**Background**

Laboratories, technical colleges and small automation shops move probes, dispensers, cameras and light grippers over flat work by hand, or build a machine for each job. They want a ready-made bench-top XYZ gantry with covered slides, ordered from a catalogue and fitted with their own tool. Users are trained, but not machine builders. We expect to sell 300 a year.

We are a small machine builder with milling, turning, sheet-metal work, printing and assembly. Outside suppliers offer castings, mouldings, extrusions, forgings, gears, surface finishing and standard machine parts.

**Goals**

- Bring the tool over every point of an A3 sheet (420 mm front to back, 297 mm across), with at least 180 mm of vertical stroke.
- Carry a 4 kg tool.
- Reach 350 mm/s front to back, 120 mm/s across and 50 mm/s vertically.
- Return to a taught point within 0.1 mm.
- Pass over work and fixtures 35 mm high anywhere on the sheet.
- Hold the tool's height when power is lost.
- Survive an axis being driven into its end stop until the motor stalls.
- Keep dropped screws and scraps off the guides and drives.

**Constraints**

- Bench space: 900 mm wide and 1050 mm deep, including moving cables. Height: 550 mm, under a shelf.
- Mass: 35 kg at most, so that two people can lift it.
- It is bolted to a flat bench plate with M5 screws. The work stays still on the bench.
- Existing tools have four M4 screws on a 60 by 44 mm rectangle and 3 mm dowels on 60 by 30 mm. The longer side lies across the machine.
- Our existing cabinet has three open-loop stepper drivers on 48 V, and 24 V inputs for six limit signals. Its leads end in GX16 plugs: five-pin for each motor, eight-pin for the signals.
- Dry indoor use, several hours a day.

## Design

**A sheet to cover and a shelf above it**

The work stays still, so the tool needs all three motions. I set the strokes at 500 mm front to back (X), 330 mm across (Y) and 200 mm vertically (Z), which leaves margin round the A3 sheet.

The first choice is one rail or two. An arm from a single rail is simpler, but the tool would work up to 430 mm from it. With guide blocks 116 mm apart, 0.025 mm of slack at a block becomes 0.09 mm at the tool, which is nearly the whole allowance. I therefore use a bridge on two rails 600 mm apart.

Next comes Z. If its whole body moved, a body and motor about 430 mm long would need 610 mm of height for the 180 mm stroke, and the shelf is at 550 mm. So the body stays on the Y carriage and only a small carriage moves in it. The motor's top is then at 492 mm. The body hangs to about 40 mm above the bench, which clears the 35 mm fixtures but not much more.

**Keeping the bridge square**

The bridge, slides and tool come to about 20 kg by estimate. Driving one end only would rack it: with 9 kg at the far side and 5 m/s², 9 × 5 × 0.46 = 21 N m tries to yaw the driven carriage. The guide blocks could bear that, but any give in them shows four times larger at the tool, so I drive both ends.

Two ball screws of 10 mm lead would turn at 2100 rpm for 350 mm/s. I expect the stepper to give 0.9 N m at 600 rpm and only 0.6 N m at 900 rpm. A longer lead would help, but two screws would still have to be kept in phase. Two 15 mm wide HTD 5M belts do it with one cross shaft.

A 16-tooth pulley moves the belt 80 mm a turn, and a 2:1 toothed reduction makes that 40 mm per motor turn. At 400 mm/s the motor runs at 600 rpm. A thrust of 100 N takes 100 × 0.040 / (2π × 0.9) = 0.71 N m, so the motor has some in hand. On 20 kg that is 5 m/s² before friction and rotor inertia.

The reduction's pinion can't sit on the motor. A stall torque of 1.3 N m at a pitch radius of 9.55 mm pulls 136 N, or some 170 N with the belt's pretension, and I allow 75 N on a motor shaft of this size. The pinion has its own shaft in two 6000 bearings, and a jaw coupling joins it to the motor.

Each belt is open. Its ends lie in eight grooves at either end of the carriage, under screwed plates. At the front, two screws draw the idler's fork forward to tension it. Jaw couplings with clamp hubs on the cross shaft let the bridge be squared with one hub loosened.

**Screws across and up**

Y needs less speed. A 16 by 10 ball screw gives 150 mm/s at 900 rpm and 0.6 × 2π × 0.9 / 0.010 = 340 N. The beam lies on its side with two 15 mm miniature rails 58 mm apart, two blocks on each. The 9 kg hung about 120 mm in front of them makes 10.6 N m, or some 90 N a block.

Z's lead is settled by loss of power. Tool and carriage are 4.5 kg; on a 10 mm lead they would turn the screw with 0.07 N m, about the detent torque I expect of the motor. A 4 mm lead brings that to 0.028 N m, which the detent should hold at rest. It may not stop a screw already turning, so Z's screw needs a friction brake with a steady drag of 0.06 N m, twice the load's; its wear, and how far the tool still sinks from full speed, have to be tested. At 60 mm/s the screw turns at 900 rpm. The same 56 by 76 mm NEMA 23 motor serves all three axes.

That motor is far stronger than Z needs. Even with its driver set to 2.3 A, it stalls at 1.06 × 2π × 0.9 / 0.004 = 1500 N. The upper bearing block is therefore screwed to a long nose on the motor's plate, and the lower one stands on two long toes.

**Sections, plates and sheet**

The rails and beam share one 6063 extrusion, 100 mm wide with a 6 mm floor and 3 mm walls. That is about 2 m per machine and 600 m a year, enough for a die. Z has a narrower section, 66 mm wide. Extruding doesn't give a guide seat true enough, so the pads are extruded to 9 mm and milled to 8 mm, leaving a shoulder that the X and Y rails bear on. Z's rail lies in a milled groove.

Each module has a rigid extruded cover held at its ends. The carriage reaches round it through two side slots, with 1 mm above the wall's lip and 1.5 mm below the cover. On the beam, which lies on its side, the upper slot would be 9 mm open to falling screws. A sheet hood, screwed to the beam's two end plates, covers it 2 mm above the carriage.

Carriages, plates, housings and bearing blocks are milled from 6061. At 300 sets a year this needs no moulds, and bearing seats can be bored in line. Feet and uprights are 12 mm plates with two gussets a side, since one solid bracket would be mostly chips. Dowels locate them; the second hole of each pair is a slot, so the error in the dowels' distance doesn't matter. The beam's right end has slots of 1.5 mm either way for the error in the rails' spacing.

The cable tray, chain brackets, switch flags and beam hood are bent from 1.5 mm stainless sheet. The flat lids and Z's end cap are laser cut from 2 mm 5052. Shafts and collars are turned from C45. Guides, ball screws, belts, pulleys, couplings, bearings, motors and drag chains are bought.

**Ends of travel and cables**

Each end of each axis has a slotted light switch and, behind it, one or two polyurethane buffers. The buffers stand 5 mm past the range on X and 2 to 3 mm on Y and Z. Z's buffers lie 11 mm off its screw axis, so a stall puts 1500 × 0.011 = 16.5 N m on its single guide block, which bears 58 N m at rest.

One drag chain runs beside the left rail and one on the beam. Their cables end in a closed box with the GX16 sockets; X's motor has its socket on the reduction case.

**Assembly and service**

The rails are fitted out on a flat table, then joined by the pulley housings and cross shaft. Belts and reduction follow, then tray and covers, brackets, beam, hood, Z and cables. The beam's right end is tightened after the bridge has been run along. Lids open to the X and Y motor couplings and the drive pulleys; Z's coupling is reached under its cover. The cross shaft comes out to the rear once its hubs are slid back.

**Check against the brief**

- A3 coverage and stroke: met, 500 by 330 by 200 mm against 420 by 297 by 180.
- 4 kg tool: met on thrust, 44 N of Z's rated 600 N, and on guide loads: 40 N needs a lever of 1.45 m to reach Z's 58 N m, and Y's blocks, at 90 N, are rated for several kN. Sag at the tool to be tested.
- Speeds: met by calculation, 400, 150 and 60 mm/s against 350, 120 and 50, if the chosen motor gives the torque I expect.
- 0.1 mm return: to be tested. X is the doubtful axis, since one full step of a 200-step motor is 0.2 mm and it relies on microsteps.
- 35 mm fixtures: met, with about 40 mm clear.
- Holding without power: missed during a descent. A place for the brake has still to be found, and at 900 rpm it must shed 0.06 × 94 = 5.6 W. At rest, to be tested with the chosen motor's real detent.
- Stall at the end stops: to be tested. Z's guide bears 16.5 of its 58 N m. Y's buffer lies 34 mm off its screw, so 735 × 0.034 = 25 N m loads four blocks with some 290 N each, also far below their rating.
- Dropped screws and scraps: missed for small ones. Seen from above, a gap of 5.5 mm stays open along each side of the base covers, and a scrap on the beam's top can still roll in under the back of the hood, where 4 mm are open. Brush strips must close these gaps; whether the bent bristles find room in the 1 to 1.5 mm that the carriages leave, and how much they drag, has to be tested.
- Bench space and height: met without the brake and the guard named below, about 780 by 930 by 492 mm with cables, against 900 by 1050 by 550.
- Mass: estimated at 29 kg with cables, which leaves 6 kg for guard, brake and brushes; to be weighed.
- Bench, tool and cabinet connections: met without the guard, but for one open question. Ten M5 screws hold each rail, the tool face has both hole patterns, and there are three five-pin sockets and one eight-pin. Whether the cabinet's inputs take NPN switches is still to be asked.
- 300 a year: the processes suit it; not costed.
- Several hours a day, dry: not shown. The life of belts, guides and screws and the motors' heat have to be worked out.

Z's 1500 N would crush a hand under the tool. The working space needs a clear guard whose door switch cuts the motors' power; how it fits the bench space, the 35 kg limit and the cabinet has to be worked out. Guard, brake and brushes aren't yet in the model that follows, and all three hold up its release.

Some weak spots stay open. Z's one guide block keeps the carriage short, but a full stall against an obstacle more than 11 mm in front of the tool face overloads it: 58 / 1500 gives a lever of just under 39 mm, and the face already uses 27. Z's current must come down, or a second block go in. The motors run open loop, so a collision can lose position until the axes are homed; the instructions must call for that. The X covers span 770 mm between screws, and how far one sags under a leaning hand is to be tested; if it touches the carriage, it needs thicker ribs, as deeper ones would take up the carriage's clearance.

design.py (build123d, millimetres) builds the pieces and their assembly, and ends with product, the parts list, where each made piece names the folder of its shop programs. Its other words: bodies: what moves as one, the first standing still; joins: how the copies of a body hold; joints: a tree, each at 0 in the pose drawn; loops: pins that close a linkage; couples: gears, screws, belts and cables; cables: drawn only; order: each copy with the way it comes from, and how far; show: about six seconds of the product at work; stands: false if it is held, hung or bolted down; mounted: what a wall, door or bench holds; yearly: how many are made in a year; spec: the ratings, loads, sizes and flows of such a product; drives: what moves each axis; tools: tool points with their payload; unit: two parts of one bought reducer or screw. Part 1 of 4:

FILE: design.py
"""XYZ gantry of four semi-enclosed slide modules: two belt rails (X), a ball screw beam (Y) and a ball screw slide (Z).

A module's pieces are drawn with x across it, y along it and z up from its mounting face.
"""
import math
from collections import defaultdict, namedtuple
from types import SimpleNamespace as Sizes

from build123d import *


UP, DOWN, FRONT, BACK, LEFT, RIGHT = (0, 0, 1), (0, 0, -1), (0, -1, 0), (0, 1, 0), (-1, 0, 0), (1, 0, 0)
HANDS = LEFT_HAND, RIGHT_HAND = 1, -1  # the side of a base rail on which its belt runs
LOW = (Align.CENTER, Align.CENTER, Align.MIN)

# ---------------------------------------------------------------- holes and outlines
PITCH = {2.5: 0.45, 3: 0.5, 4: 0.7, 5: 0.8, 12: 1.5}
CLEARANCE = {2.5: 2.7, 3: 3.4, 4: 4.5, 5: 5.5}
COUNTERBORE = {3: 6, 4: 7.5, 5: 9.5}
COUNTERSINK = 2.24  # an ISO 10642 head, in thread diameters
RUN_OUT = 3  # pitches of tap drill under a blind thread
REAM_STOCK, REAM_RUN_OUT = 0.2, 1.5
LEAD_IN = 0.5
DIE_R, EDGE_BREAK = 0.4, 0.3  # on the extruded and on the cut edges that a hand meets
Holes = namedtuple("Holes", "kind size depth face spots sink through", defaults=(0, True))


def tapped(size, depth, face, spots, through=False):
    return Holes("tap", size, depth, face, spots, 0, through)


def cleared(size, depth, face, spots, sink=0):
    return Holes("clear", size, depth, face, spots, sink)


def listed(holes):
    return list(vars(holes).values()) if isinstance(holes, Sizes) else [holes] if isinstance(holes, Holes) else holes


def pair(half):
    return -half, half


def grid(xs, ys, zs):
    return [(x, y, z) for x in xs for y in ys for z in zs]


def row(count, pitch, middle=0):
    return [middle + (k - (count - 1) / 2) * pitch for k in range(count)]


def both(half):
    """A symmetric outline from its right half. A corner is (x, y) or (x, y, radius)."""
    return half + [(-x, *rest) for x, *rest in reversed(half)]


def oblong(x0, x1, y0, y1, *radius):
    return [(x0, y0, *radius), (x1, y0, *radius), (x1, y1, *radius), (x0, y1, *radius)]


def handed(corners, hand):
    return [(hand * x, *rest) for x, *rest in corners[::hand]]


# ---------------------------------------------------------------- bought parts
MOTOR = Sizes(side=56.4, length=76, square=47.14, hole=5.1, pilot=38.1, boss=1.6, shaft=8, reach=21, flat=15, flange=5, cap=14, corner=4, relief=4.8, lead=70)  # NEMA 23
MOTOR_SCREWS = pair(MOTOR.square / 2)
FLAT = 0.5  # depth of the flat under a set screw
LOW_15 = Sizes(width=15, height=12.5, waist=11, pitch=60, screw=4, sink=5.3, top=24, gap=4.5, block=34, long=56.8, steel=39.8, across=26, along=26, thread=6)
MINI_15 = Sizes(width=15, height=10, waist=12.6, pitch=40, screw=3, sink=4.5, top=16, gap=4, block=32, long=58.8, steel=43.4, across=25, along=25, thread=4)
SHORT_15 = Sizes(**dict(vars(MINI_15), long=42.1, steel=26.7, along=20))  # the standard block for the same rail
Ring = namedtuple("Ring", "bore outside width")
B688, B608, B6000, B7000, B7001 = Ring(8, 16, 5), Ring(8, 22, 7), Ring(10, 26, 8), Ring(10, 26, 8), Ring(12, 28, 8)  # ball bearings
CIRCLIP = {8: Sizes(groove=7.6, slot=0.9, thick=0.8, lug=3.2, back=1.5), 10: Sizes(groove=9.6, slot=1.1, thick=1, lug=3.3, back=1.8)}  # DIN 471
BORE_CLIP = Sizes(groove=27.2, slot=1.3, thick=1.2, lug=4.5, back=2.8)  # DIN 472
COUPLING = Sizes(d=30, length=35, hub=11.5, core=14, eye=11, slit=1, screw_x=9.5, seat=3.5)
HTD5 = Sizes(pitch=5, width=15, back=1.17, land=0.57, tooth=[(0.7, 1.85), (1.35, 1), (1.6, 0)], depth=2.16, groove=3.25, face=17, cheek=1.5)
HTD3 = Sizes(pitch=3, width=15, back=0.8, land=0.38, tooth=[(0.4, 1.1), (0.8, 0.6), (1, 0)], depth=1.28, groove=2, face=16.3, cheek=1.2)
DRIVE_PULLEY = Sizes(belt=HTD5, teeth=16, flange=30, hub=20, hub_l=8, bore=10)
LARGE_PULLEY = Sizes(belt=HTD3, teeth=40, flange=41, hub=22, hub_l=7.5, bore=10, belt_tooth=56)
MOTOR_PULLEY = Sizes(belt=HTD3, teeth=20, hub_l=18, bore=MOTOR.shaft, belt_tooth=22)  # plain, so that the belt slides on and runs near the bearings
SET_SCREW_L, SHORT_SET_SCREW_L = 5, 4
AXLE = Sizes(d=6, shoulder=30, thread=5, thread_l=9.5, neck=3.86, neck_l=2.4, head=10, head_l=4.5, key=3)  # ISO 7379
BUSH = Sizes(length=8, flange=12, wall=1)
BUFFER = Sizes(d=10, length=15, stud=6)
POST = Sizes(flats=7, length=60, thread=10)
SWITCH = Sizes(long=26, wide=7, plate=3, holes=19, body=13.4, thick=6.5, slot=5, reach=18.5, throat=9, high=12, lead=8)
SOCKET = Sizes(thread=16, hole=16.2, front=11.5, flange=19, rim=2.5, back=7.5, cups=12, mouth=13.2, ring=7.6, nut=18, nut_t=2)  # GX16
MOTOR_PLUG, SWITCH_PLUG = Sizes(wide=14, thick=4.5, nose=4, grip=6), Sizes(wide=8, thick=3, nose=5, grip=5.5)
PLUG_KEY, PLUG_RIM, LEAD_SOCKET_L = 0.8, 1.5, 12
MOTOR_MOUTH = Plane((0, -MOTOR.side / 2 - 2, -MOTOR.lead), x_dir=RIGHT, z_dir=FRONT)  # where the plugs go in
SWITCH_MOUTH = Plane((0, -SWITCH.wide / 2, SWITCH.body / 2), x_dir=UP, z_dir=FRONT)
STRIP = Sizes(poles=8, pitch=8, wide=16.5, high=13, body=6.4, web=2.5, wire_z=3.4, tube=4.4, bore=2.8, screw=2.5, head=4, screw_y=4.2)  # 2.5 mm2
STRIP_POLES, STRIP_SCREWS = row(STRIP.poles, STRIP.pitch), cleared(2.5, STRIP.body, UP, grid(pair(3 * STRIP.pitch), [0], [STRIP.body]))
STANDOFF = Ring(2.5, 4.2, 8)
MOTOR_GROMMET, SWITCH_GROMMET = Sizes(hole=8, bore=5, flange=12, lip=1.8), Sizes(hole=12, bore=8, flange=16, lip=2)
GLAND = Sizes(thread=12, entry=7, flats=15, body=5, nut=(6, 13.5), high=21)
CLINCH = Sizes(shank=4.2, shank_l=0.9, body=6.3, high=1.5)  # M3
LUG = Sizes(hole=4.3, ring=8, thick=1.6, neck=7, barrel=4.2, bore=2.6, length=14)
CLIP = Sizes(width=10, band=1.2, screw=9.5, end=14.5)
TIE = Sizes(width=2.5, band=1, head=(4.7, 5, 3.6), saddle=6.5, tunnel=3.5, roof=-2)  # a tie, and its saddle in a chain's end link
LINK = Sizes(pitch=33.3, outer=8, inner=15.5, side=6, floor=2, bar=13, bar_t=3, notch=6, pin=6, gap=1.2, play=0.1, bend=62, sag=8)
LINK.holes, CHAIN_MIDDLE = row(2, 19, LINK.pitch / 2), (LINK.floor - LINK.outer + LINK.inner - LINK.bar_t) / 2
MOTOR_CABLE, SWITCH_CABLE, EARTH_WIRE, CORE = 5, 3, 1.8, 1


def pitch_radius(pulley):
    return pulley.teeth * pulley.belt.pitch / (2 * math.pi)


def tip_radius(pulley):
    return pitch_radius(pulley) - pulley.belt.land


def belt_line(pulley):
    """From the end of a pulley's hub to the middle of its belt."""
    return pulley.hub_l + pulley.belt.cheek + pulley.belt.face / 2


def bore_grooves(bearings):
    """Two circlips between a shaft's two 6000 bearings are their shoulders in the plain bore."""
    return bearings[0] + B6000.width + BORE_CLIP.thick - BORE_CLIP.slot, bearings[1] - BORE_CLIP.thick


def shaft_grooves(bearings):
    return bearings[0] - CIRCLIP[B6000.bore].slot, bearings[1] + B6000.width


# ---------------------------------------------------------------- the module sections
WIDE, NARROW, HEIGHT = 100, 66, 60
WALL, WALL_TOP, LIP, LIP_TOP, HEEL = 3, 36, 4.5, 41, 6
FLOOR, PAD_TOP, SEAT = 6, 9, 8  # the pads are extruded to PAD_TOP and milled to SEAT
WIDE_PAD, NARROW_PAD = (19, 38), (17, 26)
COVER_T, COVER_EDGE, COVER_PLAY = 2, 50, 0.5
ROOF = HEIGHT - COVER_T
WING_LOW, WING_TOP, TABLE = 42, 48.5, 63  # a carriage's wings pass between lip and cover
PLATE = 12  # feet, uprights, adapter and the beam's motor end
SHEET, BEND_R, LID_T = 1.5, 1.5, 2
LOCATING_PLAY, FREE_SIDE = 0.02, 0.4  # what bears against one shoulder stands FREE_SIDE clear of the other
DOWEL, DOWEL_SEAT, DOWEL_L = 4, 3.98, 12  # a dowel is pressed into its seat and slips into the other piece
DOWEL_SLOT = Sizes(length=6, width=DOWEL + LOCATING_PLAY)
LEAD_SLEEVE, LEAD_HOLE = 13.5, 13  # a beam switch's connector passes through the floor, and a slit bush then closes the hole round its lead
END_SCREW_Z, WIDE_END_SCREW, NARROW_END_SCREW = 4.5, 34, 22


def profile_section(width, pad):
    h = width / 2
    return both([(h - HEEL, 0), (h, HEEL), (h, WALL_TOP), (h - WALL, LIP_TOP, DIE_R), (h - LIP, LIP_TOP, DIE_R), (h - LIP, LIP_TOP - 2.5), (h - WALL, WALL_TOP - 0.5),
                 (h - WALL, FLOOR + 1.5), (h - LIP, FLOOR), (pad[1], FLOOR), (pad[1], PAD_TOP), (pad[0], PAD_TOP), (pad[0], FLOOR)])


def cover_section(flat, knee, edge, rib=0):
    """A flat crown, a fine groove at the knee, and a shoulder that slopes down to the slot."""
    x, z = knee - 0.6, ROOF - 1.5
    stiffener = [(x - rib, z + 0.5), (x - rib, COVER_EDGE), (x, COVER_EDGE)] if rib else []  # bears a hand that leans on the cover
    return both([(flat - 0.2, ROOF), *stiffener, (x, z), (edge - 3, COVER_EDGE + 1.8), (edge - COVER_T, COVER_EDGE + 1), (edge - COVER_T, COVER_EDGE, DIE_R),
                 (edge, COVER_EDGE, DIE_R), (edge, COVER_EDGE + 2), (edge - 2, COVER_EDGE + 3.6), (knee + 0.5, ROOF + 0.3), (knee, ROOF + 0.1), (knee - 0.5, ROOF + 0.6), (flat, HEIGHT)])


def end_outline(width, flat, edge):
    h = width / 2
    return both([(h - HEEL, 0, 2), (h, HEEL, 3), (h, WALL_TOP, 3), (h - WALL, LIP_TOP, 2), (edge, LIP_TOP, 3.5), (edge, COVER_EDGE + 3, 3), (flat, HEIGHT, 20)])


WIDE_PROFILE, NARROW_PROFILE = profile_section(WIDE, WIDE_PAD), profile_section(NARROW, NARROW_PAD)
WIDE_CROWN, NARROW_CROWN = Sizes(flat=18, knee=26, edge=40), Sizes(flat=13, knee=18.5, edge=25)
WIDE_COVER, NARROW_COVER = cover_section(**vars(WIDE_CROWN), rib=2.5), cover_section(**vars(NARROW_CROWN))
WIDE_END, NARROW_END = end_outline(WIDE, WIDE_CROWN.flat, WIDE_CROWN.edge), end_outline(NARROW, NARROW_CROWN.flat + 2, NARROW_CROWN.edge)
WIDE_SADDLE, NARROW_SADDLE = Sizes(body=44.5, inside=41.5, outside=52, screw=46), Sizes(body=27.5, inside=26.5, outside=34, screw=30)  # half widths
MOUNT_X, MOUNT_SINK = 14, 2.5  # the two rows of screws in the beam's floor, and a floor's counterbores


def saddle_section(saddle, bottom):
    return both([(saddle.body, bottom), (saddle.body, WING_LOW), (saddle.outside, WING_LOW), (saddle.outside, TABLE), (saddle.inside, TABLE), (saddle.inside, WING_TOP)])


def rail_holes(guide, length, middle=0):
    return row(int((length - 20) // guide.pitch) + 1, guide.pitch, middle)


def end_threads(half, y, face):
    return tapped(4, 12, face, grid(pair(half), [y], [END_SCREW_Z]))


def cover_threads(half, y):
    return tapped(3, 7, UP, grid(pair(half), [y], [ROOF]))


def cover_screws(half, ys):
    return Holes("sink", 3, COVER_T, UP, grid(pair(half), ys, [HEIGHT]))


def dowel_holes(pairs):
    """A plate takes the first dowel of each pair in a reamed hole."""
    return Holes("ream", DOWEL, PLATE, UP, [(x, y, PLATE) for (x, y), _ in pairs])


def dowel_slots(pairs):
    """The second goes into a slot that points at the first: it clocks the plate, and takes up the error in their distance."""
    return [Plane((x, y, 0), x_dir=(x - x0, y - y0, 0), z_dir=UP) for (x0, y0), (x, y) in pairs]


# ---------------------------------------------------------------- X: the two base rails
SPAN, X_LENGTH, END_T = 600, 780, 10
X_MIDDLE, X_REAR = END_T + X_LENGTH / 2, END_T + X_LENGTH
X_AT, X_RANGE = 435, (-255, 245)
X_RAIL_X, X_RAIL_L, X_BLOCKS = -28, 760, pair(58)
BELT_X, BELT_Z, IDLER_Y, SHAFT_Y = 20, 24, 65, 840
X_BELT_TEETH = 2 * (SHAFT_Y - IDLER_Y) // HTD5.pitch + DRIVE_PULLEY.teeth
X_BUFFER_X, X_BUFFER_Z = -11.5, 36
FLAG_W, X_FLAG_Y, SWITCH_Z, OVERRUN = 14, 12, 17.5, 1  # a switch trips OVERRUN past the end of the range
X_SWITCHES = [X_AT + X_FLAG_Y + end + math.copysign(FLAG_W / 2 + OVERRUN, end) for end in X_RANGE]  # 4 before the buffers
TRAY_TABS, TRAY_SCREW_Z = row(3, 190, 450), 15

X_RAIL_SEAT = oblong(-WIDE_PAD[1] - 1, X_RAIL_X + LOW_15.width / 2, SEAT, PAD_TOP)  # leaves the rail's shoulder
BELT_RELIEF, BELT_RELIEF_Z = oblong(11, 31.5, *pair(355), 6.5), 7  # in the other pad: the idler's flange runs 2 above its floor and the belt 3
X_RAIL_THREADS = tapped(4, SEAT, UP, grid([X_RAIL_X], rail_holes(LOW_15, X_RAIL_L), [SEAT]), True)
BENCH_HOLES = cleared(5, FLOOR, UP, grid((-13, 6), row(5, 150), [FLOOR]), MOUNT_SINK)  # a key reaches them between guide and belt
X_WALL_HOLES = [tapped(3, WALL, LEFT, grid([-WIDE / 2], [y - X_MIDDLE + d for y in X_SWITCHES for d in pair(SWITCH.holes / 2)], [SWITCH_Z]), True),
                Holes("drill", 4, WALL, LEFT, grid([-WIDE / 2], [y - X_MIDDLE for y in TRAY_TABS], [TRAY_SCREW_Z]))]
X_END_THREADS = [end_threads(WIDE_END_SCREW, -X_LENGTH / 2, FRONT), end_threads(WIDE_END_SCREW, X_LENGTH / 2, BACK)]

COVER_BLOCK, COVER_BLOCK_T = both([(21, 44), (21, 55.5), (17.5, ROOF)]), 10
COVER_BLOCK_X, COVER_BLOCK_Z, X_COVER_X = 16, 49, 12.5
COVER_BLOCK_HOLES = [tapped(3, COVER_BLOCK_T, FRONT, grid(pair(COVER_BLOCK_X), [0], [COVER_BLOCK_Z]), True), cover_threads(X_COVER_X, COVER_BLOCK_T / 2)]
X_COVER_SCREWS = cover_screws(X_COVER_X, [COVER_BLOCK_T / 2, X_LENGTH - COVER_BLOCK_T / 2])

# The idler's fork, about the idler's axis. It slides on the inner pad, and two screws draw it forward
FORK = Sizes(half=21, gap=11.2, nose=-49, root=-20, tip=10, low=PAD_TOP - BELT_Z, top=9, screw=16, recess=13, recess_x=18.5)  # the idler's bushes have 0.2 of play a side
FORK_OUTLINE = both([(FORK.half, FORK.nose, 2), (FORK.half, FORK.tip, 2), (FORK.gap, FORK.tip, 1), (FORK.gap, FORK.root, 5.5)])
FORK_HOLES = Sizes(tension=tapped(5, 22, FRONT, grid(pair(FORK.screw), [FORK.nose], [0])),
                   recess=Holes("drill", FORK.recess, FORK.half - FORK.recess_x, RIGHT, [(FORK.half, 0, 0)], through=False),
                   eye=Holes("ream", AXLE.d, FORK.recess_x - FORK.gap, RIGHT, [(FORK.recess_x, 0, 0)]),
                   thread=tapped(AXLE.thread, FORK.recess_x + FORK.half, RIGHT, [(FORK.recess_x, 0, 0)], True))
IDLER_W = HTD5.face + 2 * HTD5.cheek

# The pulley housing, about the drive shaft. Turned over, it serves the right rail
HOUSING = Sizes(outer=-20, inner=WIDE / 2, front=X_REAR + END_T - SHAFT_Y, back=22, room=(-1, 35), room_z=19, screw_x=(-10, 42), screw_z=18)
DRIVE_BEARINGS = -22, 40  # the outer one stands proud and centres the reduction case
DRIVE_PULLEY_X = BELT_X - belt_line(DRIVE_PULLEY)
HOUSING_OUTLINE, HOUSING_ROOM = oblong(HOUSING.outer, HOUSING.inner, *pair(BELT_Z), 2), oblong(*HOUSING.room, *pair(HOUSING.room_z), 8.5)
CASE_SCREW_Y, CASE_SCREW_Z = pair(16), pair(10)
PULLEY_LID, PULLEY_LID_X = both([(16, -22, 3), (29, -4, 3), (29, 4, 3), (16, 22, 3)]), sum(HOUSING.room) / 2  # with it off, the belt is led round the pulley by hand
PULLEY_LID_SCREWS = cleared(3, LID_T, BACK, grid(pair(24), [LID_T], [0]))
HOUSING_HOLES = Sizes(
    screws=cleared(5, HOUSING.back - HOUSING.front, BACK, grid(HOUSING.screw_x, [HOUSING.back], pair(HOUSING.screw_z))),
    seats=Holes("bore", B6000.outside, HOUSING.inner - HOUSING.outer, LEFT, [(HOUSING.outer, 0, 0)]),
    case=tapped(4, 10.5, LEFT, grid([HOUSING.outer], CASE_SCREW_Y, CASE_SCREW_Z)),
    lid=tapped(3, 5.5, BACK, [(PULLEY_LID_X + x, HOUSING.back, z) for x, _, z in PULLEY_LID_SCREWS.spots]),
    lower_key=Holes("drill", 6, 8, DOWN, [(DRIVE_PULLEY_X + DRIVE_PULLEY.hub_l / 2, 0, -BELT_Z)]))
REAR_PLATE = both([(WIDE / 2 - HEEL, 0, 2), (WIDE / 2, HEEL, 3), (WIDE / 2, 2 * BELT_Z + 1, 3), (WIDE_CROWN.flat, HEIGHT, 20)])
BELT_WINDOW = oblong(BELT_X - 11, BELT_X + 11, BELT_Z - 17, BELT_Z + 17, 5.5)


def front_plate_holes(hand):
    return Sizes(profile=cleared(4, END_T, FRONT, grid(pair(WIDE_END_SCREW), [0], [END_SCREW_Z]), 4.2),
                 block=cleared(3, END_T, FRONT, grid(pair(COVER_BLOCK_X), [0], [COVER_BLOCK_Z]), 3.2),
                 tension=cleared(5, END_T, FRONT, grid([hand * BELT_X + d for d in pair(FORK.screw)], [0], [BELT_Z]), 5),
                 post=cleared(4, END_T, FRONT, [(hand * X_BUFFER_X, 0, X_BUFFER_Z)], 7))


def rear_plate_holes(hand):
    return Sizes(profile=cleared(4, END_T, BACK, grid(pair(WIDE_END_SCREW), [END_T], [END_SCREW_Z]), 4.2),
                 block=cleared(3, END_T, BACK, grid(pair(COVER_BLOCK_X), [END_T], [COVER_BLOCK_Z]), 3.2),
                 housing=tapped(5, END_T, BACK, grid([hand * x for x in HOUSING.screw_x], [END_T], [BELT_Z + d for d in pair(HOUSING.screw_z)]), True),
                 buffer=tapped(4, END_T, BACK, [(hand * X_BUFFER_X, END_T, X_BUFFER_Z)], True))


# The 2:1 reduction case, about the drive shaft: a belt room
CASE = Sizes(outer=-56, half=40, top=116, wall=5, panel=3, room=33, slide=2, socket_y=8, socket_z=101.5, gland_x=-37.5)
MOTOR_RISE, REDUCER_TEETH = 54.67, 67  # the centres of a 201-3M belt
REDUCER_X = HOUSING.outer - 15  # the belt's middle
LARGE_PULLEY_X = REDUCER_X - belt_line(LARGE_PULLEY)
CASE_OUTLINE = oblong(*pair(CASE.half), -BELT_Z, CASE.top, 3)
BELT_ROOM, SOCKET_ROOM = oblong(*pair(CASE.room), 2.5 - BELT_Z, 86, 8.5), oblong(*pair(CASE.room), 90, CASE.top - 3, 8.5)
PINION_SCREW_Y, PINION_SCREW_Z = pair(22), pair(12)
PINION_SLOTS = [(0, MOTOR_RISE, 27)] + [(y, MOTOR_RISE + z, CLEARANCE[5]) for y in PINION_SCREW_Y for z in PINION_SCREW_Z]  # the pinion's block slides in them to tighten the belt
CASE_LID_SCREWS = cleared(3, LID_T, LEFT, grid([CASE.outer - LID_T], pair((CASE.half + CASE.room) / 2), row(3, 62, (CASE.top - BELT_Z) / 2)))
CASE_HOLES = Sizes(
    screws=Holes("sink", 4, CASE.wall, LEFT, grid([HOUSING.outer - CASE.wall], CASE_SCREW_Y, CASE_SCREW_Z)),
    pilot=Holes("bore", B6000.outside, CASE.wall, RIGHT, [(HOUSING.outer, 0, 0)]),
    socket=Holes("drill", SOCKET.hole, CASE.panel, RIGHT, [(HOUSING.outer, CASE.socket_y, CASE.socket_z)]),
    gland=tapped(GLAND.thread, CASE.half - CASE.room + 1, BACK, [(CASE.gland_x, CASE.half, CASE.socket_z)], True),
    lid=tapped(3, 7, LEFT, [(CASE.outer, y, z) for _, y, z in CASE_LID_SCREWS.spots]),
    key=Holes("drill", 6, CASE.half - CASE.room, BACK, [(LARGE_PULLEY_X + LARGE_PULLEY.hub_l / 2, CASE.half, 0)]))

# Shafts, measured from the middle of their rail
SHAFT_D, SHAFT_END, LEFT_SHAFT_START, RIGHT_SHAFT_START, FLAT_L = B6000.bore, 64, -53, -25, 7
RIGHT_SHAFT_FLATS = [DRIVE_PULLEY_X + DRIVE_PULLEY.hub_l / 2]
LEFT_SHAFT_FLATS = RIGHT_SHAFT_FLATS + [LARGE_PULLEY_X + LARGE_PULLEY.hub_l / 2]
CROSS_SHAFT = Sizes(d=12, length=SPAN - 2 * (SHAFT_END + COUPLING.length - 2 * COUPLING.hub), seat=9.98, seat_l=25)

# The carriage bridges the cover with its foot. Each end of the belt is laid from above into eight grooves at its end, and a plate is screwed down on it
X_CARRIAGE_L, X_CARRIAGE_LOW, X_GUIDE_TOP = 180, 28, SEAT + LOW_15.top
BELT_LAND = round(BELT_Z + tip_radius(DRIVE_PULLEY), 2)
CLAMP = Sizes(half=17, length=40, thick=6, bed=1.5, groove=3, groove_depth=2, groove_l=17)  # HTD 5M: the bed squeezes the belt's 1.74 back by 0.24
CLAMP_Y, CLAMP_TEETH = pair((X_CARRIAGE_L - CLAMP.length) / 2), CLAMP.length // HTD5.pitch
CLAMP_OUTLINE, CLAMP_BED = oblong(*pair(CLAMP.half), *pair(CLAMP.length / 2)), oblong(*row(2, HTD5.width + 1), 0, CLAMP.bed)
CLAMP_SCREWS = cleared(4, CLAMP.thick, UP, grid(pair(12.5), pair(10), [CLAMP.thick]))
BELT_CHANNEL = oblong(*row(2, 2 * CLAMP.half + 2, BELT_X), BELT_LAND, WING_TOP)
TAIL_ROOM, TAIL_ROOM_Z = oblong(*row(2, 2 * CLAMP.half, BELT_X), *pair(X_CARRIAGE_L / 2 - CLAMP.length), 8.5), 33.5  # for the belt's spare ends
X_GUIDE_BED = oblong(-WIDE_SADDLE.outside, X_RAIL_X + LOW_15.block / 2, X_CARRIAGE_LOW, X_GUIDE_TOP)  # its shoulder squares the carriage to both guide blocks
FOOT_SCREW_Y, FOOT_DOWELS = row(3, 82), [(WIDE_SADDLE.screw, 20), (-WIDE_SADDLE.screw, -20)]
X_CARRIAGE_HOLES = Sizes(
    blocks=cleared(4, TABLE - X_GUIDE_TOP, UP, grid(row(2, LOW_15.across, X_RAIL_X), [y for at in X_BLOCKS for y in row(2, LOW_15.along, at)], [TABLE]), 20),
    clamp=tapped(4, BELT_LAND - X_CARRIAGE_LOW, UP, [(BELT_X + x, at + y, BELT_LAND) for at in CLAMP_Y for x, y, _ in CLAMP_SCREWS.spots], True),
    foot=tapped(5, 11, UP, grid(pair(WIDE_SADDLE.screw), FOOT_SCREW_Y, [TABLE])),
    dowels=Holes("ream", DOWEL_SEAT, DOWEL_L / 2, UP, [(x, y, TABLE) for x, y in FOOT_DOWELS], through=False))

# ---------------------------------------------------------------- Y and Z: the ball screw modules, measured from the motor end of the profile
BEAM_X, BEAM_Y, BEAM_Z, SLIDE_TOP = -252, 400, 139, 403
Y = Sizes(name="Y", on="bridge", moves="cross slide", length=493, axis=30, at=205, range=(-123, 207), block=0, tail_t=20, motor=-71, coupling=9, cover_x=15, foot_x=25.5, carriage=88,
          buffer_x=[34], buffer_z=29, relief=5, tail_end=3, rails=pair(29), rail_l=430, rail_at=245, guide=SHORT_15, blocks=(-23, 19.5), seat=SEAT, fixed=B7001, floating=B6000, collar=17, lock_nut=19,
          d=16, lead=10, stub=10, nut=28, nut_seat=28, nut_l=57, flange=48, flats=40, circle=38, nut_screw=5, nut_angles=(0, 45, 135, 180))  # SFU1610
Z = Sizes(name="Z", on="cross slide", moves="tool slide", length=359, axis=36, at=103, range=(-200, 0), block=38, tail_t=11, motor=-13, coupling=4, cover_x=7.5, foot_x=21.5, carriage=56,
          buffer_x=pair(23), buffer_z=25, relief=1, tail_end=2, rails=[0], rail_l=270, rail_at=203, guide=MINI_15, blocks=[0], seat=5, fixed=B7000, floating=B608, collar=15, lock_nut=16,
          d=12, lead=4, stub=8, nut=24, nut_seat=25, nut_l=40, flange=40, flats=30, circle=32, nut_screw=4, nut_angles=(225, 135, 315, 45))  # SFU1204
BLOCK_T, RETAINER_T, JOURNAL_L, JOURNAL_THREAD, LOCK_NUT_T, NUT_FLANGE_T = 20, 5, 36, 12, 8, 10
RETAINER, RETAINER_EYE, RETAINER_SCREWS = oblong(*pair(16.5), *pair(16.5), 4), 22, pair(13)
RETAINER_HOLES = [Holes("drill", RETAINER_EYE, RETAINER_T, UP, [(0, 0, RETAINER_T)]), tapped(3, RETAINER_T, UP, grid(RETAINER_SCREWS, RETAINER_SCREWS, [RETAINER_T]), True)]
BEARING_PROUD = 0.3  # the fixed pair stands out of its seat, so that the retainer clamps it at any tolerance
Y_SHOULDER, Z_SHOULDER = Y.rails[1] - MINI_15.width / 2, MINI_15.width / 2  # rail and bearing blocks are held against it while they are screwed down
Y.seats = [handed(oblong(Y_SHOULDER, WIDE_PAD[1] + 1, SEAT, PAD_TOP), hand) for hand in HANDS]
Z.seats = [oblong(*pair(NARROW_PAD[1] + 1), SEAT, PAD_TOP), oblong(-Z_SHOULDER - FREE_SIDE, Z_SHOULDER, Z.seat, FLOOR)]  # the pads' tops and the rail's groove
Y_ARCH = Sizes(free=-Y_SHOULDER - FREE_SIDE, top=12.5, corner=3.5)  # the blocks stand astride both rails' shoulders, and bear on the lower one
Y.outline = [(Y_SHOULDER, Y_ARCH.top, Y_ARCH.corner), (Y_SHOULDER, SEAT), *both([(42, SEAT), (42, WING_TOP, 3), (21, WING_TOP, 3.5), (21, 55.5), (17.5, ROOF)]),
             (Y_ARCH.free, SEAT), (Y_ARCH.free, Y_ARCH.top, Y_ARCH.corner)]
Z_TOE = Sizes(inside=17, outside=28, length=24, top=18.5, screw=-18.5, heel_screw=3.5)  # the lower block takes a stall on two long toes and four M5 screws
Z_TOES, Z_FLANK = oblong(*pair(Z_TOE.outside), Z.seat, Z_TOE.top), [(Z_TOE.outside, SEAT), (Z_TOE.outside, 44, 3)]
Z.outline = both([(Z_SHOULDER, Z.seat + 0.2), (Z_SHOULDER, 13, 4.5), (Z_TOE.inside, 13, 4.5), (Z_TOE.inside, SEAT), *Z_FLANK, (12.5, ROOF)])  # its tongue bears on the rail's shoulder
Y_SWITCH_X, Y_SWITCH_Z = -34, 35  # on the bearing blocks
Y_LEADS = BLOCK_T - Y.relief + SWITCH.lead, Y.length - Y.tail_t + Y.relief - SWITCH.lead
SPIGOT = Sizes(d=MOTOR.pilot - 2 * LOCATING_PLAY, length=2, inside=28)  # a fixed block centres the motor's plate by its NEMA 23 pilot bore
Y.ties, Z.ties = grid(pair(35), [0], [38]), grid(pair(24), [0], [40])  # the screws that draw the two together
# Steps in the blocks keep the switches and the nuts' screws clear while a stalled motor squeezes the buffers
Y_SWITCH_STEP, Y.step, Z.step = oblong(-WIDE / 2, -26, BLOCK_T - Y.relief, BLOCK_T), oblong(-WIDE / 2, 26, 0, Y.relief), oblong(*pair(Z_TOE.inside), -Z_TOE.length, Z.relief)
Z_FLAG_Y, TONGUE = 2, Sizes(width=4, length=9)  # only a tongue on the flag's lower edge enters the switches
Z_SWITCHES = row(2, TONGUE.width + 2 * OVERRUN - Z.range[0], Z.at + Z_FLAG_Y + (FLAG_W - TONGUE.width - Z.range[0]) / 2)
Z_CAP_X, Z_CAP_Z, Y_CAP_T = 20, 42, 8


def block_holes(axis, fixed):
    thick = BLOCK_T if fixed else axis.tail_t
    inside, stepped, face = (thick, thick - axis.relief, BACK) if fixed else (0, axis.relief, FRONT)
    holes = Sizes(cover=cover_threads(axis.cover_x, thick / 2), feet=tapped(5 if fixed else 4, 9.5, DOWN, grid(pair(axis.foot_x), [thick / 2], [SEAT])),
                  buffer=tapped(4, 7.5, face, grid(axis.buffer_x, [inside], [axis.buffer_z])))
    if fixed:
        holes.eye = Holes("drill", RETAINER_EYE, thick, face, [(0, inside, axis.axis)])
        holes.seat = Holes("bore", axis.fixed.outside, 2 * axis.fixed.width - BEARING_PROUD, face, [(0, inside, axis.axis)], through=False)
        holes.retainer = cleared(3, thick + SPIGOT.length, FRONT, grid(RETAINER_SCREWS, [-SPIGOT.length], [axis.axis + d for d in RETAINER_SCREWS]), 5 + SPIGOT.length)
        holes.lock_nut = Holes("drill", SPIGOT.inside, SPIGOT.length, FRONT, [(0, -SPIGOT.length, axis.axis)], through=False)
        holes.ties = tapped(4, 8.5, FRONT, axis.ties)
    else:
        holes.seat = Holes("bore", axis.floating.outside, thick - axis.relief, face, [(0, stepped, axis.axis)])
    if axis is Y:
        holes.switch = tapped(3, 6, face, grid([Y_SWITCH_X], [stepped], row(2, SWITCH.holes, Y_SWITCH_Z)))
    elif not fixed:
        holes.buffer = holes.buffer._replace(depth=thick, through=True)
        holes.cap = tapped(3, thick, face, grid(pair(Z_CAP_X), [inside], [Z_CAP_Z]), True)
        holes.feet = tapped(5, 9.5, DOWN, grid(pair(Z.foot_x), [Z_TOE.heel_screw], [SEAT]))
        holes.toes = tapped(5, Z_TOE.top - SEAT, DOWN, grid(pair(Z.foot_x), [Z_TOE.screw], [SEAT]), True)
    return holes


def block_screws(axis, fixed):
    start, feet = axis.block if fixed else axis.length - axis.tail_t, [holes for holes in listed(block_holes(axis, fixed)) if holes.face == DOWN]
    return Holes("sink", feet[0].size, SEAT, DOWN, [(x, start + y, 0) for holes in feet for x, y, _ in holes.spots])


def nut_screw_spots(axis, y):
    return [(axis.circle / 2 * math.cos(a), y, axis.axis + axis.circle / 2 * math.sin(a)) for a in map(math.radians, axis.nut_angles)]


def carriage_holes(axis, sink, thread):
    end, seat = axis.carriage / 2, axis.nut_l - NUT_FLANGE_T + 1
    xs, ys = [x for at in axis.rails for x in row(2, axis.guide.across, at)], [y for at in axis.blocks for y in row(2, axis.guide.along, at)]
    return Sizes(seat=Holes("bore", axis.nut_seat, seat, BACK, [(0, end, axis.axis)], through=False),
                 eye=Holes("drill", axis.d + 2, axis.carriage, BACK, [(0, end, axis.axis)]),
                 nut=tapped(axis.nut_screw, thread, BACK, nut_screw_spots(axis, end)),
                 blocks=cleared(3, TABLE - axis.seat - axis.guide.top, UP, grid(xs, ys, [TABLE]), sink))


FLAG_SCREWS, FLAG_TIP, Y_FLAG_L, Y_FLAG_SCREW_Z = pair(3.5), 29, 12, 43.5
ADAPTER_SCREW_Y, ADAPTER_DOWELS = pair(38), [(WIDE_SADDLE.screw, -25), (-WIDE_SADDLE.screw, 25)]
Y_CARRIAGE_HOLES = carriage_holes(Y, 17.5, 9.2)  # the nut's seat is open between the guide blocks, and its threads lie above them
Y_CARRIAGE_HOLES.adapter = tapped(5, 11, UP, grid(pair(WIDE_SADDLE.screw), ADAPTER_SCREW_Y, [TABLE]))
Y_CARRIAGE_HOLES.dowels = Holes("ream", DOWEL_SEAT, DOWEL_L / 2, UP, [(x, y, TABLE) for x, y in ADAPTER_DOWELS], through=False)
Y_CARRIAGE_HOLES.near_flag, Y_CARRIAGE_HOLES.far_flag = (
    tapped(3, 6, face, grid([Y_SWITCH_X + d for d in FLAG_SCREWS], [face[1] * Y.carriage / 2], [Y_FLAG_SCREW_Z])) for face in (FRONT, BACK))
Z_RIB = Sizes(half=17, top=52)  # over the nut
Z_CARRIAGE_LOW = 19.5
Z_GUIDE_BED = oblong(-NARROW_SADDLE.outside, MINI_15.block / 2, Z_CARRIAGE_LOW, Z.seat + MINI_15.top)  # its shoulder lies against the guide block
Z_CARRIAGE_HOLES = carriage_holes(Z, 39.5, 7.5)
Z_CARRIAGE_HOLES.tool = tapped(4, 10, UP, grid(pair(NARROW_SADDLE.screw), pair(22), [TABLE]))  # the tool's screws and dowels
Z_CARRIAGE_HOLES.dowels = Holes("ream", 3, 6, UP, grid(pair(NARROW_SADDLE.screw), pair(15), [TABLE]), through=False)
Z_FLAG_SEAT, Z_FLAG_NOTCH = TABLE - 3.5, oblong(*row(2, 24, NARROW_SADDLE.screw), *row(2, FLAG_W + 4, Z_FLAG_Y), 3.5)  # flag and screws lie below the tool's face
Z_CARRIAGE_HOLES.flag = tapped(3, 6, UP, grid([NARROW_SADDLE.screw], [Z_FLAG_Y + d for d in FLAG_SCREWS], [Z_FLAG_SEAT]))

BEAM_SCREW_X, BEAM_DOWEL_X = (170, 200), 185  # from the gantry's middle
BEAM_SCREWS = {hand: cleared(5, FLOOR, UP, grid(pair(MOUNT_X), [-hand * x - BEAM_X for x in BEAM_SCREW_X], [FLOOR]), MOUNT_SINK) for hand in HANDS}
BEAM_PLAY = 1.5  # either way: the beam's right end has slots (x, y, width, depth) for its dowel and screws, which take up the error in the rails' span
BEAM_SLOTS = [(x, y, *size) for size in ((COUNTERBORE[5], MOUNT_SINK), (CLEARANCE[5], FLOOR)) for x, y, _ in BEAM_SCREWS[RIGHT_HAND].spots]
BEAM_SLOTS += [(0, BEAM_DOWEL_X - BEAM_X, DOWEL_SLOT.width, FLOOR)]
Y_LEAD_HOLES = Holes("drill", LEAD_HOLE, SEAT, UP, grid([Y_SWITCH_X], Y_LEADS, [SEAT]))
Y_FLOOR_HOLES = [BEAM_SCREWS[LEFT_HAND], tapped(3, SEAT, UP, grid(Y.rails, rail_holes(MINI_15, Y.rail_l, Y.rail_at), [SEAT]), True),
                 Holes("ream", DOWEL, FLOOR, UP, [(0, -BEAM_DOWEL_X - BEAM_X, FLOOR)]), Y_LEAD_HOLES]
Y_COVER_SCREWS, Z_COVER_SCREWS = (cover_screws(axis.cover_x, [axis.block + BLOCK_T / 2, axis.length - axis.tail_t / 2]) for axis in (Y, Z))
HOOD_SCREW = -35, 48.5  # across and up, in both of the beam's end plates
Y_MOTOR_PLATE_HOLES = Sizes(profile=cleared(4, PLATE, FRONT, grid(pair(WIDE_END_SCREW), [0], [END_SCREW_Z]), 6), pilot=Holes("bore", MOTOR.pilot, PLATE, FRONT, [(0, 0, Y.axis)]),
                            housing=tapped(4, PLATE, FRONT, grid(MOTOR_SCREWS, [0], row(2, MOTOR.square, Y.axis)), True), block=cleared(4, PLATE, FRONT, Y.ties, 6),
                            hood=tapped(3, 6, FRONT, [(HOOD_SCREW[0], 0, HOOD_SCREW[1])]))
Y_CAP_SCREWS = cleared(4, Y_CAP_T, BACK, grid(pair(WIDE_END_SCREW), [Y_CAP_T], [END_SCREW_Z]), 4.2)
Y_CAP_THREAD = tapped(3, Y_CAP_T, BACK, [(HOOD_SCREW[0], Y_CAP_T, HOOD_SCREW[1])], True)

# The beam's coupling housing, about the screw's axis from the NEMA 23 motor face
BELL = Sizes(half=28.5, length=-Y.motor - PLATE, motor_flange=7, foot_flange=8, bore=34, spigot=SPIGOT.d, spigot_l=SPIGOT.length, relief_x=17.5, relief_z=19)
BELL_OUTLINE = oblong(*pair(BELL.half), *pair(BELL.half), 4)
BELL_RELIEF = oblong(BELL.relief_x, BELL.half + 6, BELL.motor_flange, BELL.length - BELL.foot_flange, 2.5)
BELL_WINDOW, BELL_LID = oblong(*pair(14), 8, BELL.length - 8, 4.5), oblong(*pair(19), 0, BELL.length, 2)
BELL_LID_SCREWS = cleared(3, LID_T, UP, grid(pair(15), row(2, 51, BELL.length / 2), [BELL.half + LID_T]))
BELL_HOLES = Sizes(bore=Holes("drill", BELL.bore, BELL.length + BELL.spigot_l, BACK, [(0, BELL.length + BELL.spigot_l, 0)]),
                   pilot=Holes("bore", MOTOR.pilot, 3, FRONT, [(0, 0, 0)], through=False), motor=tapped(5, BELL.motor_flange, FRONT, grid(MOTOR_SCREWS, [0], MOTOR_SCREWS), True),
                   foot=cleared(4, BELL.foot_flange, BACK, grid(MOTOR_SCREWS, [BELL.length], MOTOR_SCREWS)), lid=tapped(3, 7, UP, [(x, y, BELL.half) for x, y, _ in BELL_LID_SCREWS.spots]))

# The X reduction's pinion runs in two bearings of its own, in a block between the case and a second coupling housing. From that housing's foot
PINION = Sizes(block=25, pilot=3, shoulder=30.5, stub=MOTOR_PULLEY.bore - LOCATING_PLAY, start=Y.coupling + COUPLING.length - COUPLING.hub - BELL.length)
PINION.belt = PINION.block + HOUSING.outer - REDUCER_X
PINION.end = PINION.belt + MOTOR_PULLEY.hub_l / 2
PINION_BEARINGS = PINION.pilot, PINION.block - B6000.width
PINION_HOLES = Sizes(pilot=Holes("bore", MOTOR.pilot, PINION.pilot, FRONT, [(0, 0, 0)], through=False),
                     seats=Holes("bore", B6000.outside, PINION.block - PINION.pilot, FRONT, [(0, PINION.pilot, 0)]),
                     housing=tapped(4, 9.5, FRONT, grid(MOTOR_SCREWS, [0], MOTOR_SCREWS)), case=tapped(5, 11.5, BACK, grid(PINION_SCREW_Z, [PINION.block], PINION_SCREW_Y)))

Z_MOUNT_Y, Z_MOUNT_PITCH, Z_DOWELS = SLIDE_TOP - BEAM_Z, 70, [(Z.foot_x, -15), (-Z.foot_x, 15)]
ADAPTER = oblong(*pair(WIDE_SADDLE.outside), *pair(Y.carriage / 2), 3)
ADAPTER_DOWEL_PAIRS = [ADAPTER_DOWELS, [(y, -x) for x, y in Z_DOWELS]]  # the carriage's and the slide's
ADAPTER_HOLES = Sizes(screws=cleared(5, PLATE, UP, grid(pair(WIDE_SADDLE.screw), ADAPTER_SCREW_Y, [PLATE]), 5),
                      slide=tapped(5, PLATE, UP, grid(row(2, Z_MOUNT_PITCH), pair(Z.foot_x), [PLATE]), True),
                      dowels=dowel_holes(ADAPTER_DOWEL_PAIRS))
SLIDE_SCREWS = cleared(5, SEAT, UP, grid(pair(Z.foot_x), row(2, Z_MOUNT_PITCH, Z_MOUNT_Y), [SEAT]))
Z_DOWEL_SEATS = Holes("ream", DOWEL_SEAT, SEAT, UP, [(x, Z_MOUNT_Y + y, SEAT) for x, y in Z_DOWELS])
Z_FLOOR_HOLES = [SLIDE_SCREWS, tapped(3, Z.seat, UP, grid(Z.rails, rail_holes(MINI_15, Z.rail_l, Z.rail_at), [Z.seat]), True), Z_DOWEL_SEATS]
Z_MOTOR_PLATE = oblong(*pair(32), 0, 65, 3)
# The plate's nose lies on the pads, houses the coupling and is screwed to the fixed block, so that the two take the thrust as one
Z_NOSE, Z_NOSE_END = both([*Z_FLANK, (13, ROOF - COVER_PLAY)]), Z.block - Z.motor
Z_WINDOW, Z_WINDOW_Z = oblong(*pair(14), 20, 44, 4.5), 46  # to the coupling's clamp screw
Z_MOTOR_PLATE_HOLES = Sizes(profile=cleared(4, -Z.motor, FRONT, grid(pair(NARROW_END_SCREW), [0], [END_SCREW_Z]), 7), block=cleared(4, Z_NOSE_END, FRONT, Z.ties, 8),
                            pilot=Holes("bore", MOTOR.pilot, Z_NOSE_END, BACK, [(0, Z_NOSE_END, Z.axis)]),  # NEMA 23
                            upper=tapped(5, -Z.motor, FRONT, grid(MOTOR_SCREWS, [0], [Z.axis + MOTOR.square / 2]), True),
                            lower=tapped(5, 12.5, FRONT, grid(MOTOR_SCREWS, [0], [Z.axis - MOTOR.square / 2])))
Z_CAP_SCREWS = cleared(3, LID_T, BACK, grid(pair(Z_CAP_X), [LID_T], [Z_CAP_Z]))

# ---------------------------------------------------------------- the brackets between rails and beam
FOOT_TOP = TABLE + PLATE
UPRIGHT_H, UPRIGHT_REACH, UPRIGHT_SCREW_X = 115, 148, pair(18)
UPRIGHT_DOWEL_X, PLUG_HOLE = pair(45), 14  # two dowels square an upright on its foot, and a switch's socket passes through it
GUSSET_X, GUSSET_T, GUSSET_SCREW_Z, GUSSET_SCREW_Y = pair(35), 10, row(3, 43, 60), (28, 83)
GUSSET, GUSSET_EYE = [(0, 0), (100, 0), (100, 15, 5), (18, UPRIGHT_H, 5), (0, UPRIGHT_H)], (34, 45)
GUSSET_HOLES = [tapped(5, 11, FRONT, grid([0], [0], GUSSET_SCREW_Z)), tapped(5, 11, DOWN, grid([0], GUSSET_SCREW_Y, [0])), Holes("drill", 22, GUSSET_T, RIGHT, [(GUSSET_T / 2, *GUSSET_EYE)])]
BEAM_LOW = BEAM_Z - WIDE / 2 - FOOT_TOP
UPRIGHT = [(-WIDE_SADDLE.outside, 0), (WIDE_SADDLE.outside, 0), (WIDE_SADDLE.outside, BEAM_LOW, 6.5), (UPRIGHT_REACH, BEAM_LOW, 5), (UPRIGHT_REACH, UPRIGHT_H, 6),
           (12 - WIDE_SADDLE.outside, UPRIGHT_H, 6), (-WIDE_SADDLE.outside, UPRIGHT_H - 12, 6)]
Y_LEAD_Z, CLIP_X = BEAM_Z - Y_SWITCH_X, 168
EYE_Y, EYE_Z, CLIP_Y = BEAM_Y + PLATE + GUSSET_EYE[0], FOOT_TOP + GUSSET_EYE[1], BEAM_Y + PLATE + SWITCH_CABLE / 2 + CLIP.band
LEAD_SOCKETS = (-SPAN / 2, EYE_Y + 3, EYE_Z + 4), (CLIP_X - 25, CLIP_Y + 1, Y_LEAD_Z)  # where the short leads of the beam's switches end
X_BRACKET = Sizes(toe=-13, screw=-21, web=-55, end=-100, width=35, screw_y=(7.5, 27.5))
FOOT = oblong(*pair(WIDE_SADDLE.outside), *pair(X_CARRIAGE_L / 2), 1)
FOOT_DOWEL_PAIRS = [FOOT_DOWELS, [(x, BEAM_Y + PLATE / 2 - X_AT) for x in UPRIGHT_DOWEL_X]]  # the carriage's and the upright's
FOOT_HOLES = Sizes(
    carriage=cleared(5, PLATE, UP, grid(pair(WIDE_SADDLE.screw), FOOT_SCREW_Y, [PLATE]), 5.5),
    dowels=dowel_holes(FOOT_DOWEL_PAIRS),
    bracket=cleared(5, PLATE, DOWN, grid(UPRIGHT_SCREW_X, [BEAM_Y + PLATE / 2 - X_AT], [0]) + grid(GUSSET_X, [BEAM_Y + PLATE + y - X_AT for y in GUSSET_SCREW_Y], [0]), 5.5),
    chain=tapped(4, 8, UP, grid([X_BRACKET.screw], [y - X_CARRIAGE_L / 2 for y in X_BRACKET.screw_y], [PLATE])),
    flag=tapped(3, 6, UP, grid([-WIDE_SADDLE.screw], [X_FLAG_Y + d for d in FLAG_SCREWS], [PLATE])))


def foot_holes(hand):
    """Only the left foot carries the chain bracket and the flag."""
    return [FOOT_HOLES.carriage, FOOT_HOLES.dowels, FOOT_HOLES.bracket] + [FOOT_HOLES.chain, FOOT_HOLES.flag] * (hand == LEFT_HAND)


def upright_holes(hand):
    lead = abs(BEAM_X + Y_LEADS[hand == RIGHT_HAND])
    return Sizes(gussets=cleared(5, PLATE, FRONT, grid(GUSSET_X, [0], GUSSET_SCREW_Z), 5.2), foot=tapped(5, 11, DOWN, grid(UPRIGHT_SCREW_X, [PLATE / 2], [0])),
                 beam=tapped(5, PLATE, FRONT, grid([hand * (SPAN / 2 - x) for x in BEAM_SCREW_X], [0], row(2, 2 * MOUNT_X, BEAM_Z - FOOT_TOP)), True),
                 dowel=Holes("ream", DOWEL_SEAT, PLATE, FRONT, [(hand * (SPAN / 2 - BEAM_DOWEL_X), 0, BEAM_Z - FOOT_TOP)]),
                 seats=Holes("ream", DOWEL_SEAT, DOWEL_L / 2, DOWN, grid(UPRIGHT_DOWEL_X, [PLATE / 2], [0]), through=False),
                 lead=Holes("drill", PLUG_HOLE, PLATE, FRONT, [(hand * (SPAN / 2 - lead), 0, Y_LEAD_Z - FOOT_TOP)]),
                 clip=tapped(4, PLATE, FRONT, [(hand * (SPAN / 2 - CLIP_X), 0, Y_LEAD_Z + CLIP.screw - FOOT_TOP)], True))


# ---------------------------------------------------------------- the drag chains and their sheet metal
def chain_run(headings):
    """Where the pins lie, along the lower run and above it, from the pin of the fixed end."""
    pins = [(0, 0)]
    for h in headings:
        pins.append((pins[-1][0] + LINK.pitch * math.cos(math.radians(h)), pins[-1][1] + LINK.pitch * math.sin(math.radians(h))))
    return pins


def chain_places(chain):
    """The fixed end link, the links, and the moving end link. A link's origin is its pin, and its z points into the bend."""
    pins = chain_run(chain.headings)
    frame = Location(Plane(chain.under_end, x_dir=chain.way, z_dir=UP)) * Pos(-pins[-1][0], 0, LINK.outer)
    return [frame * Pos(along, 0, up) * Rot(0, -h, 0) for (along, up), h in zip([(-LINK.pitch, 0)] + pins, [0] + chain.headings + [180])]


def end_link_spots(place):
    """An end link's screw holes, on its outer face."""
    return [tuple(round(v, 2) for v in (place * Pos(x, 0, -LINK.outer)).position) for x in LINK.holes]


def bundles(chain):
    """What each tie holds in an end link: its name, middle, width and cable. Each motor cable has its own, the switch cables share one."""
    switches = [y for name, y in vars(chain.lanes).items() if "motor" not in name]
    motors = [("Motor cable tie", y, MOTOR_CABLE, MOTOR_CABLE) for name, y in vars(chain.lanes).items() if "motor" in name]
    return motors + [(f"{chain.axis} switch cable tie", sum(switches) / len(switches), max(switches) - min(switches) + SWITCH_CABLE, SWITCH_CABLE)]


# Headings are in degrees from the lower run; the resting links never leave it, and one pin closes the loop
X_CHAIN = Sizes(axis="X", inside=37, way=FRONT, sense=-1, under_end=(-389.5, X_AT - X_CARRIAGE_L / 2, SHEET), resting=5, closes=14, on="base", to="bridge",
                headings=[0] * 9 + [6, 24, 52, 85, 121, 168, 181, 187, 192, 193, 187])

Y_CHAIN = Sizes(axis="Y", inside=25, way=RIGHT, sense=1, under_end=(-24, 379.5, BEAM_Z + WIDE / 2), resting=5, closes=11, on="bridge", to="cross slide",
                headings=[0] * 7 + [4, 10, 48, 100, 143, 174, 180, 180, 180])
X_CHAIN.lanes = Sizes(y_motor=-13.5, y_near=-6, y_far=-2, z_top=2, z_low=6, z_motor=13.5)  # the motor cables keep to the chain's sides
Y_CHAIN.lanes = Sizes(z_top=-7.5, z_low=-2.5, z_motor=7.5)
X_LINKS, Y_LINKS = chain_places(X_CHAIN), chain_places(Y_CHAIN)
SLIDE_X, SLIDE_Y = BEAM_X + Y.at, BEAM_Y - TABLE - PLATE

# The tray and the chain brackets are drawn where they stand. The tray's rear end is folded into a closed box for the sockets and the terminal strip
TRAY = Sizes(outer=-421, edge=-359, box_width=69, passing=3, rail=-(SPAN + WIDE) / 2, front=158, box=735, back=795, lip=9, high=56, tab=20, tab_h=22, neck=3.5, gap=0.5)
TRAY.box_wall = -SPAN / 2 - WIDE_SADDLE.outside - TRAY.passing  # the left carriage passes the box at the rear of its stroke
TRAY.box_outer, TRAY.box_end, TRAY.lip_end = TRAY.box_wall - TRAY.box_width, TRAY.back - TRAY.neck, TRAY.box - TRAY.neck
TRAY_MIDDLE = (TRAY.box_outer + TRAY.box_wall) / 2
SOCKET_SPOTS = [(x, 38) for x in row(2, 32, TRAY_MIDDLE)] + [(TRAY_MIDDLE, 18)]  # Y motor, Z motor, switches
STRIP_AT, EARTH_STUD = (TRAY_MIDDLE, 759, STANDOFF.width), (TRAY.box_outer, 744, 21)
TRAY_LID_SCREWS = cleared(3, SHEET, LEFT, grid([TRAY.box_outer - SHEET], row(2, 30, (TRAY.box + TRAY.back) / 2), [44]))
TRAY_LID_SKIRT = 21
TRAY_HOLES = Sizes(rail=cleared(4, SHEET, LEFT, grid([TRAY.rail - SHEET], TRAY_TABS, [TRAY_SCREW_Z])),
                   studs=Holes("drill", 4, SHEET, DOWN, [(x, y, 0) for x, y, _ in end_link_spots(X_LINKS[0])]), earth=Holes("drill", 4, SHEET, LEFT, [EARTH_STUD]),
                   strip=Holes("drill", STANDOFF.outside, SHEET, DOWN, [(TRAY_MIDDLE + x, STRIP_AT[1], 0) for x, _, _ in STRIP_SCREWS.spots]),
                   sockets=Holes("drill", SOCKET.hole, SHEET, BACK, [(x, TRAY.back, z) for x, z in SOCKET_SPOTS]),
                   motors=Holes("drill", MOTOR_GROMMET.hole, SHEET, FRONT, [(x, TRAY.box, z) for x, z in SOCKET_SPOTS[:2]]),
                   switches=Holes("drill", SWITCH_GROMMET.hole, SHEET, FRONT, grid([TRAY_MIDDLE - 8, TRAY_MIDDLE + 16], [TRAY.box], [13])),  # from the chain, from the rail
                   lid=Holes("drill", CLINCH.shank, SHEET, LEFT, [(TRAY.box_outer, y, z) for _, y, z in TRAY_LID_SCREWS.spots]))
X_CHAIN_TOP, Y_CHAIN_TOP = end_link_spots(X_LINKS[-1])[0][2], end_link_spots(Y_LINKS[-1])[0][2]
X_BRACKET_HOLES = Sizes(foot=cleared(4, SHEET, UP, [(x - SPAN / 2, y + X_AT, FOOT_TOP + SHEET) for x, y, _ in FOOT_HOLES.chain.spots]),
                        chain=cleared(4, SHEET, UP, [(x, y, z + SHEET) for x, y, z in end_link_spots(X_LINKS[-1])]))
Y_BRACKET = Sizes(width=42, reach=73, leg=26, screw_x=pair(12), screw_z=Y_CHAIN_TOP + 17)
Y_BRACKET_HOLES = Sizes(slide=cleared(4, SHEET, BACK, grid([SLIDE_X + x for x in Y_BRACKET.screw_x], [SLIDE_Y + SHEET], [Y_BRACKET.screw_z])),
                        chain=cleared(4, SHEET, UP, [(x, y, z + SHEET) for x, y, z in end_link_spots(Y_LINKS[-1])]))
# The hood over the beam's upper slot, drawn where it stands: 2 above the carriage and 1.5 in front of the chain
HOOD = Sizes(front=347, back=359.5, low=193, lip=10, tab=170, ends=(BEAM_X - PLATE - SHEET, BEAM_X + Y.length + Y_CAP_T + SHEET))
HOOD_SCREWS = [cleared(3, SHEET, face, [(x, BEAM_Y - HOOD_SCREW[1], BEAM_Z - HOOD_SCREW[0])]) for x, face in zip(HOOD.ends, (LEFT, RIGHT))]
Y_JIG_HOLES = [end_threads(WIDE_END_SCREW, 0, FRONT), end_threads(WIDE_END_SCREW, Y.length, BACK), block_screws(Y, True), block_screws(Y, False),
               Holes("drill", 4, WALL, LEFT, [(-WIDE / 2, x - BEAM_X, BEAM_Y - y) for x, y, _ in end_link_spots(Y_LINKS[0])])]
Z_JIG_HOLES = [end_threads(NARROW_END_SCREW, 0, FRONT), block_screws(Z, True), block_screws(Z, False),
               tapped(3, WALL, RIGHT, grid([NARROW / 2], [y for at in Z_SWITCHES for y in row(2, SWITCH.holes, at)], [SWITCH_Z]), True),
               tapped(4, FLOOR, DOWN, grid(Y_BRACKET.screw_x, [SLIDE_TOP - Y_BRACKET.screw_z], [0]), True)]

# A flag is an angle: from its outer corner, the screws and the end of its foot lie along x and the blade along z
BLADE = (SWITCH.body + SHEET) / 2  # from a wall to the outside of a blade in the middle of the switch's slot
X_FLAG = Sizes(screw=WIDE / 2 + BLADE - WIDE_SADDLE.screw, blade=FOOT_TOP + SHEET - FLAG_TIP)
Y_FLAG = Sizes(screw=Y_FLAG_SCREW_Z - Y_SWITCH_Z + SHEET / 2, blade=Y_FLAG_L)
Z_FLAG = Sizes(screw=NARROW / 2 + BLADE - NARROW_SADDLE.screw, blade=Z_FLAG_SEAT + SHEET - FLAG_TIP)
FLAG_TOE = 3.5


def flag_screws(flag):
    return cleared(3, SHEET, DOWN, grid([flag.screw], FLAG_SCREWS, [0]))
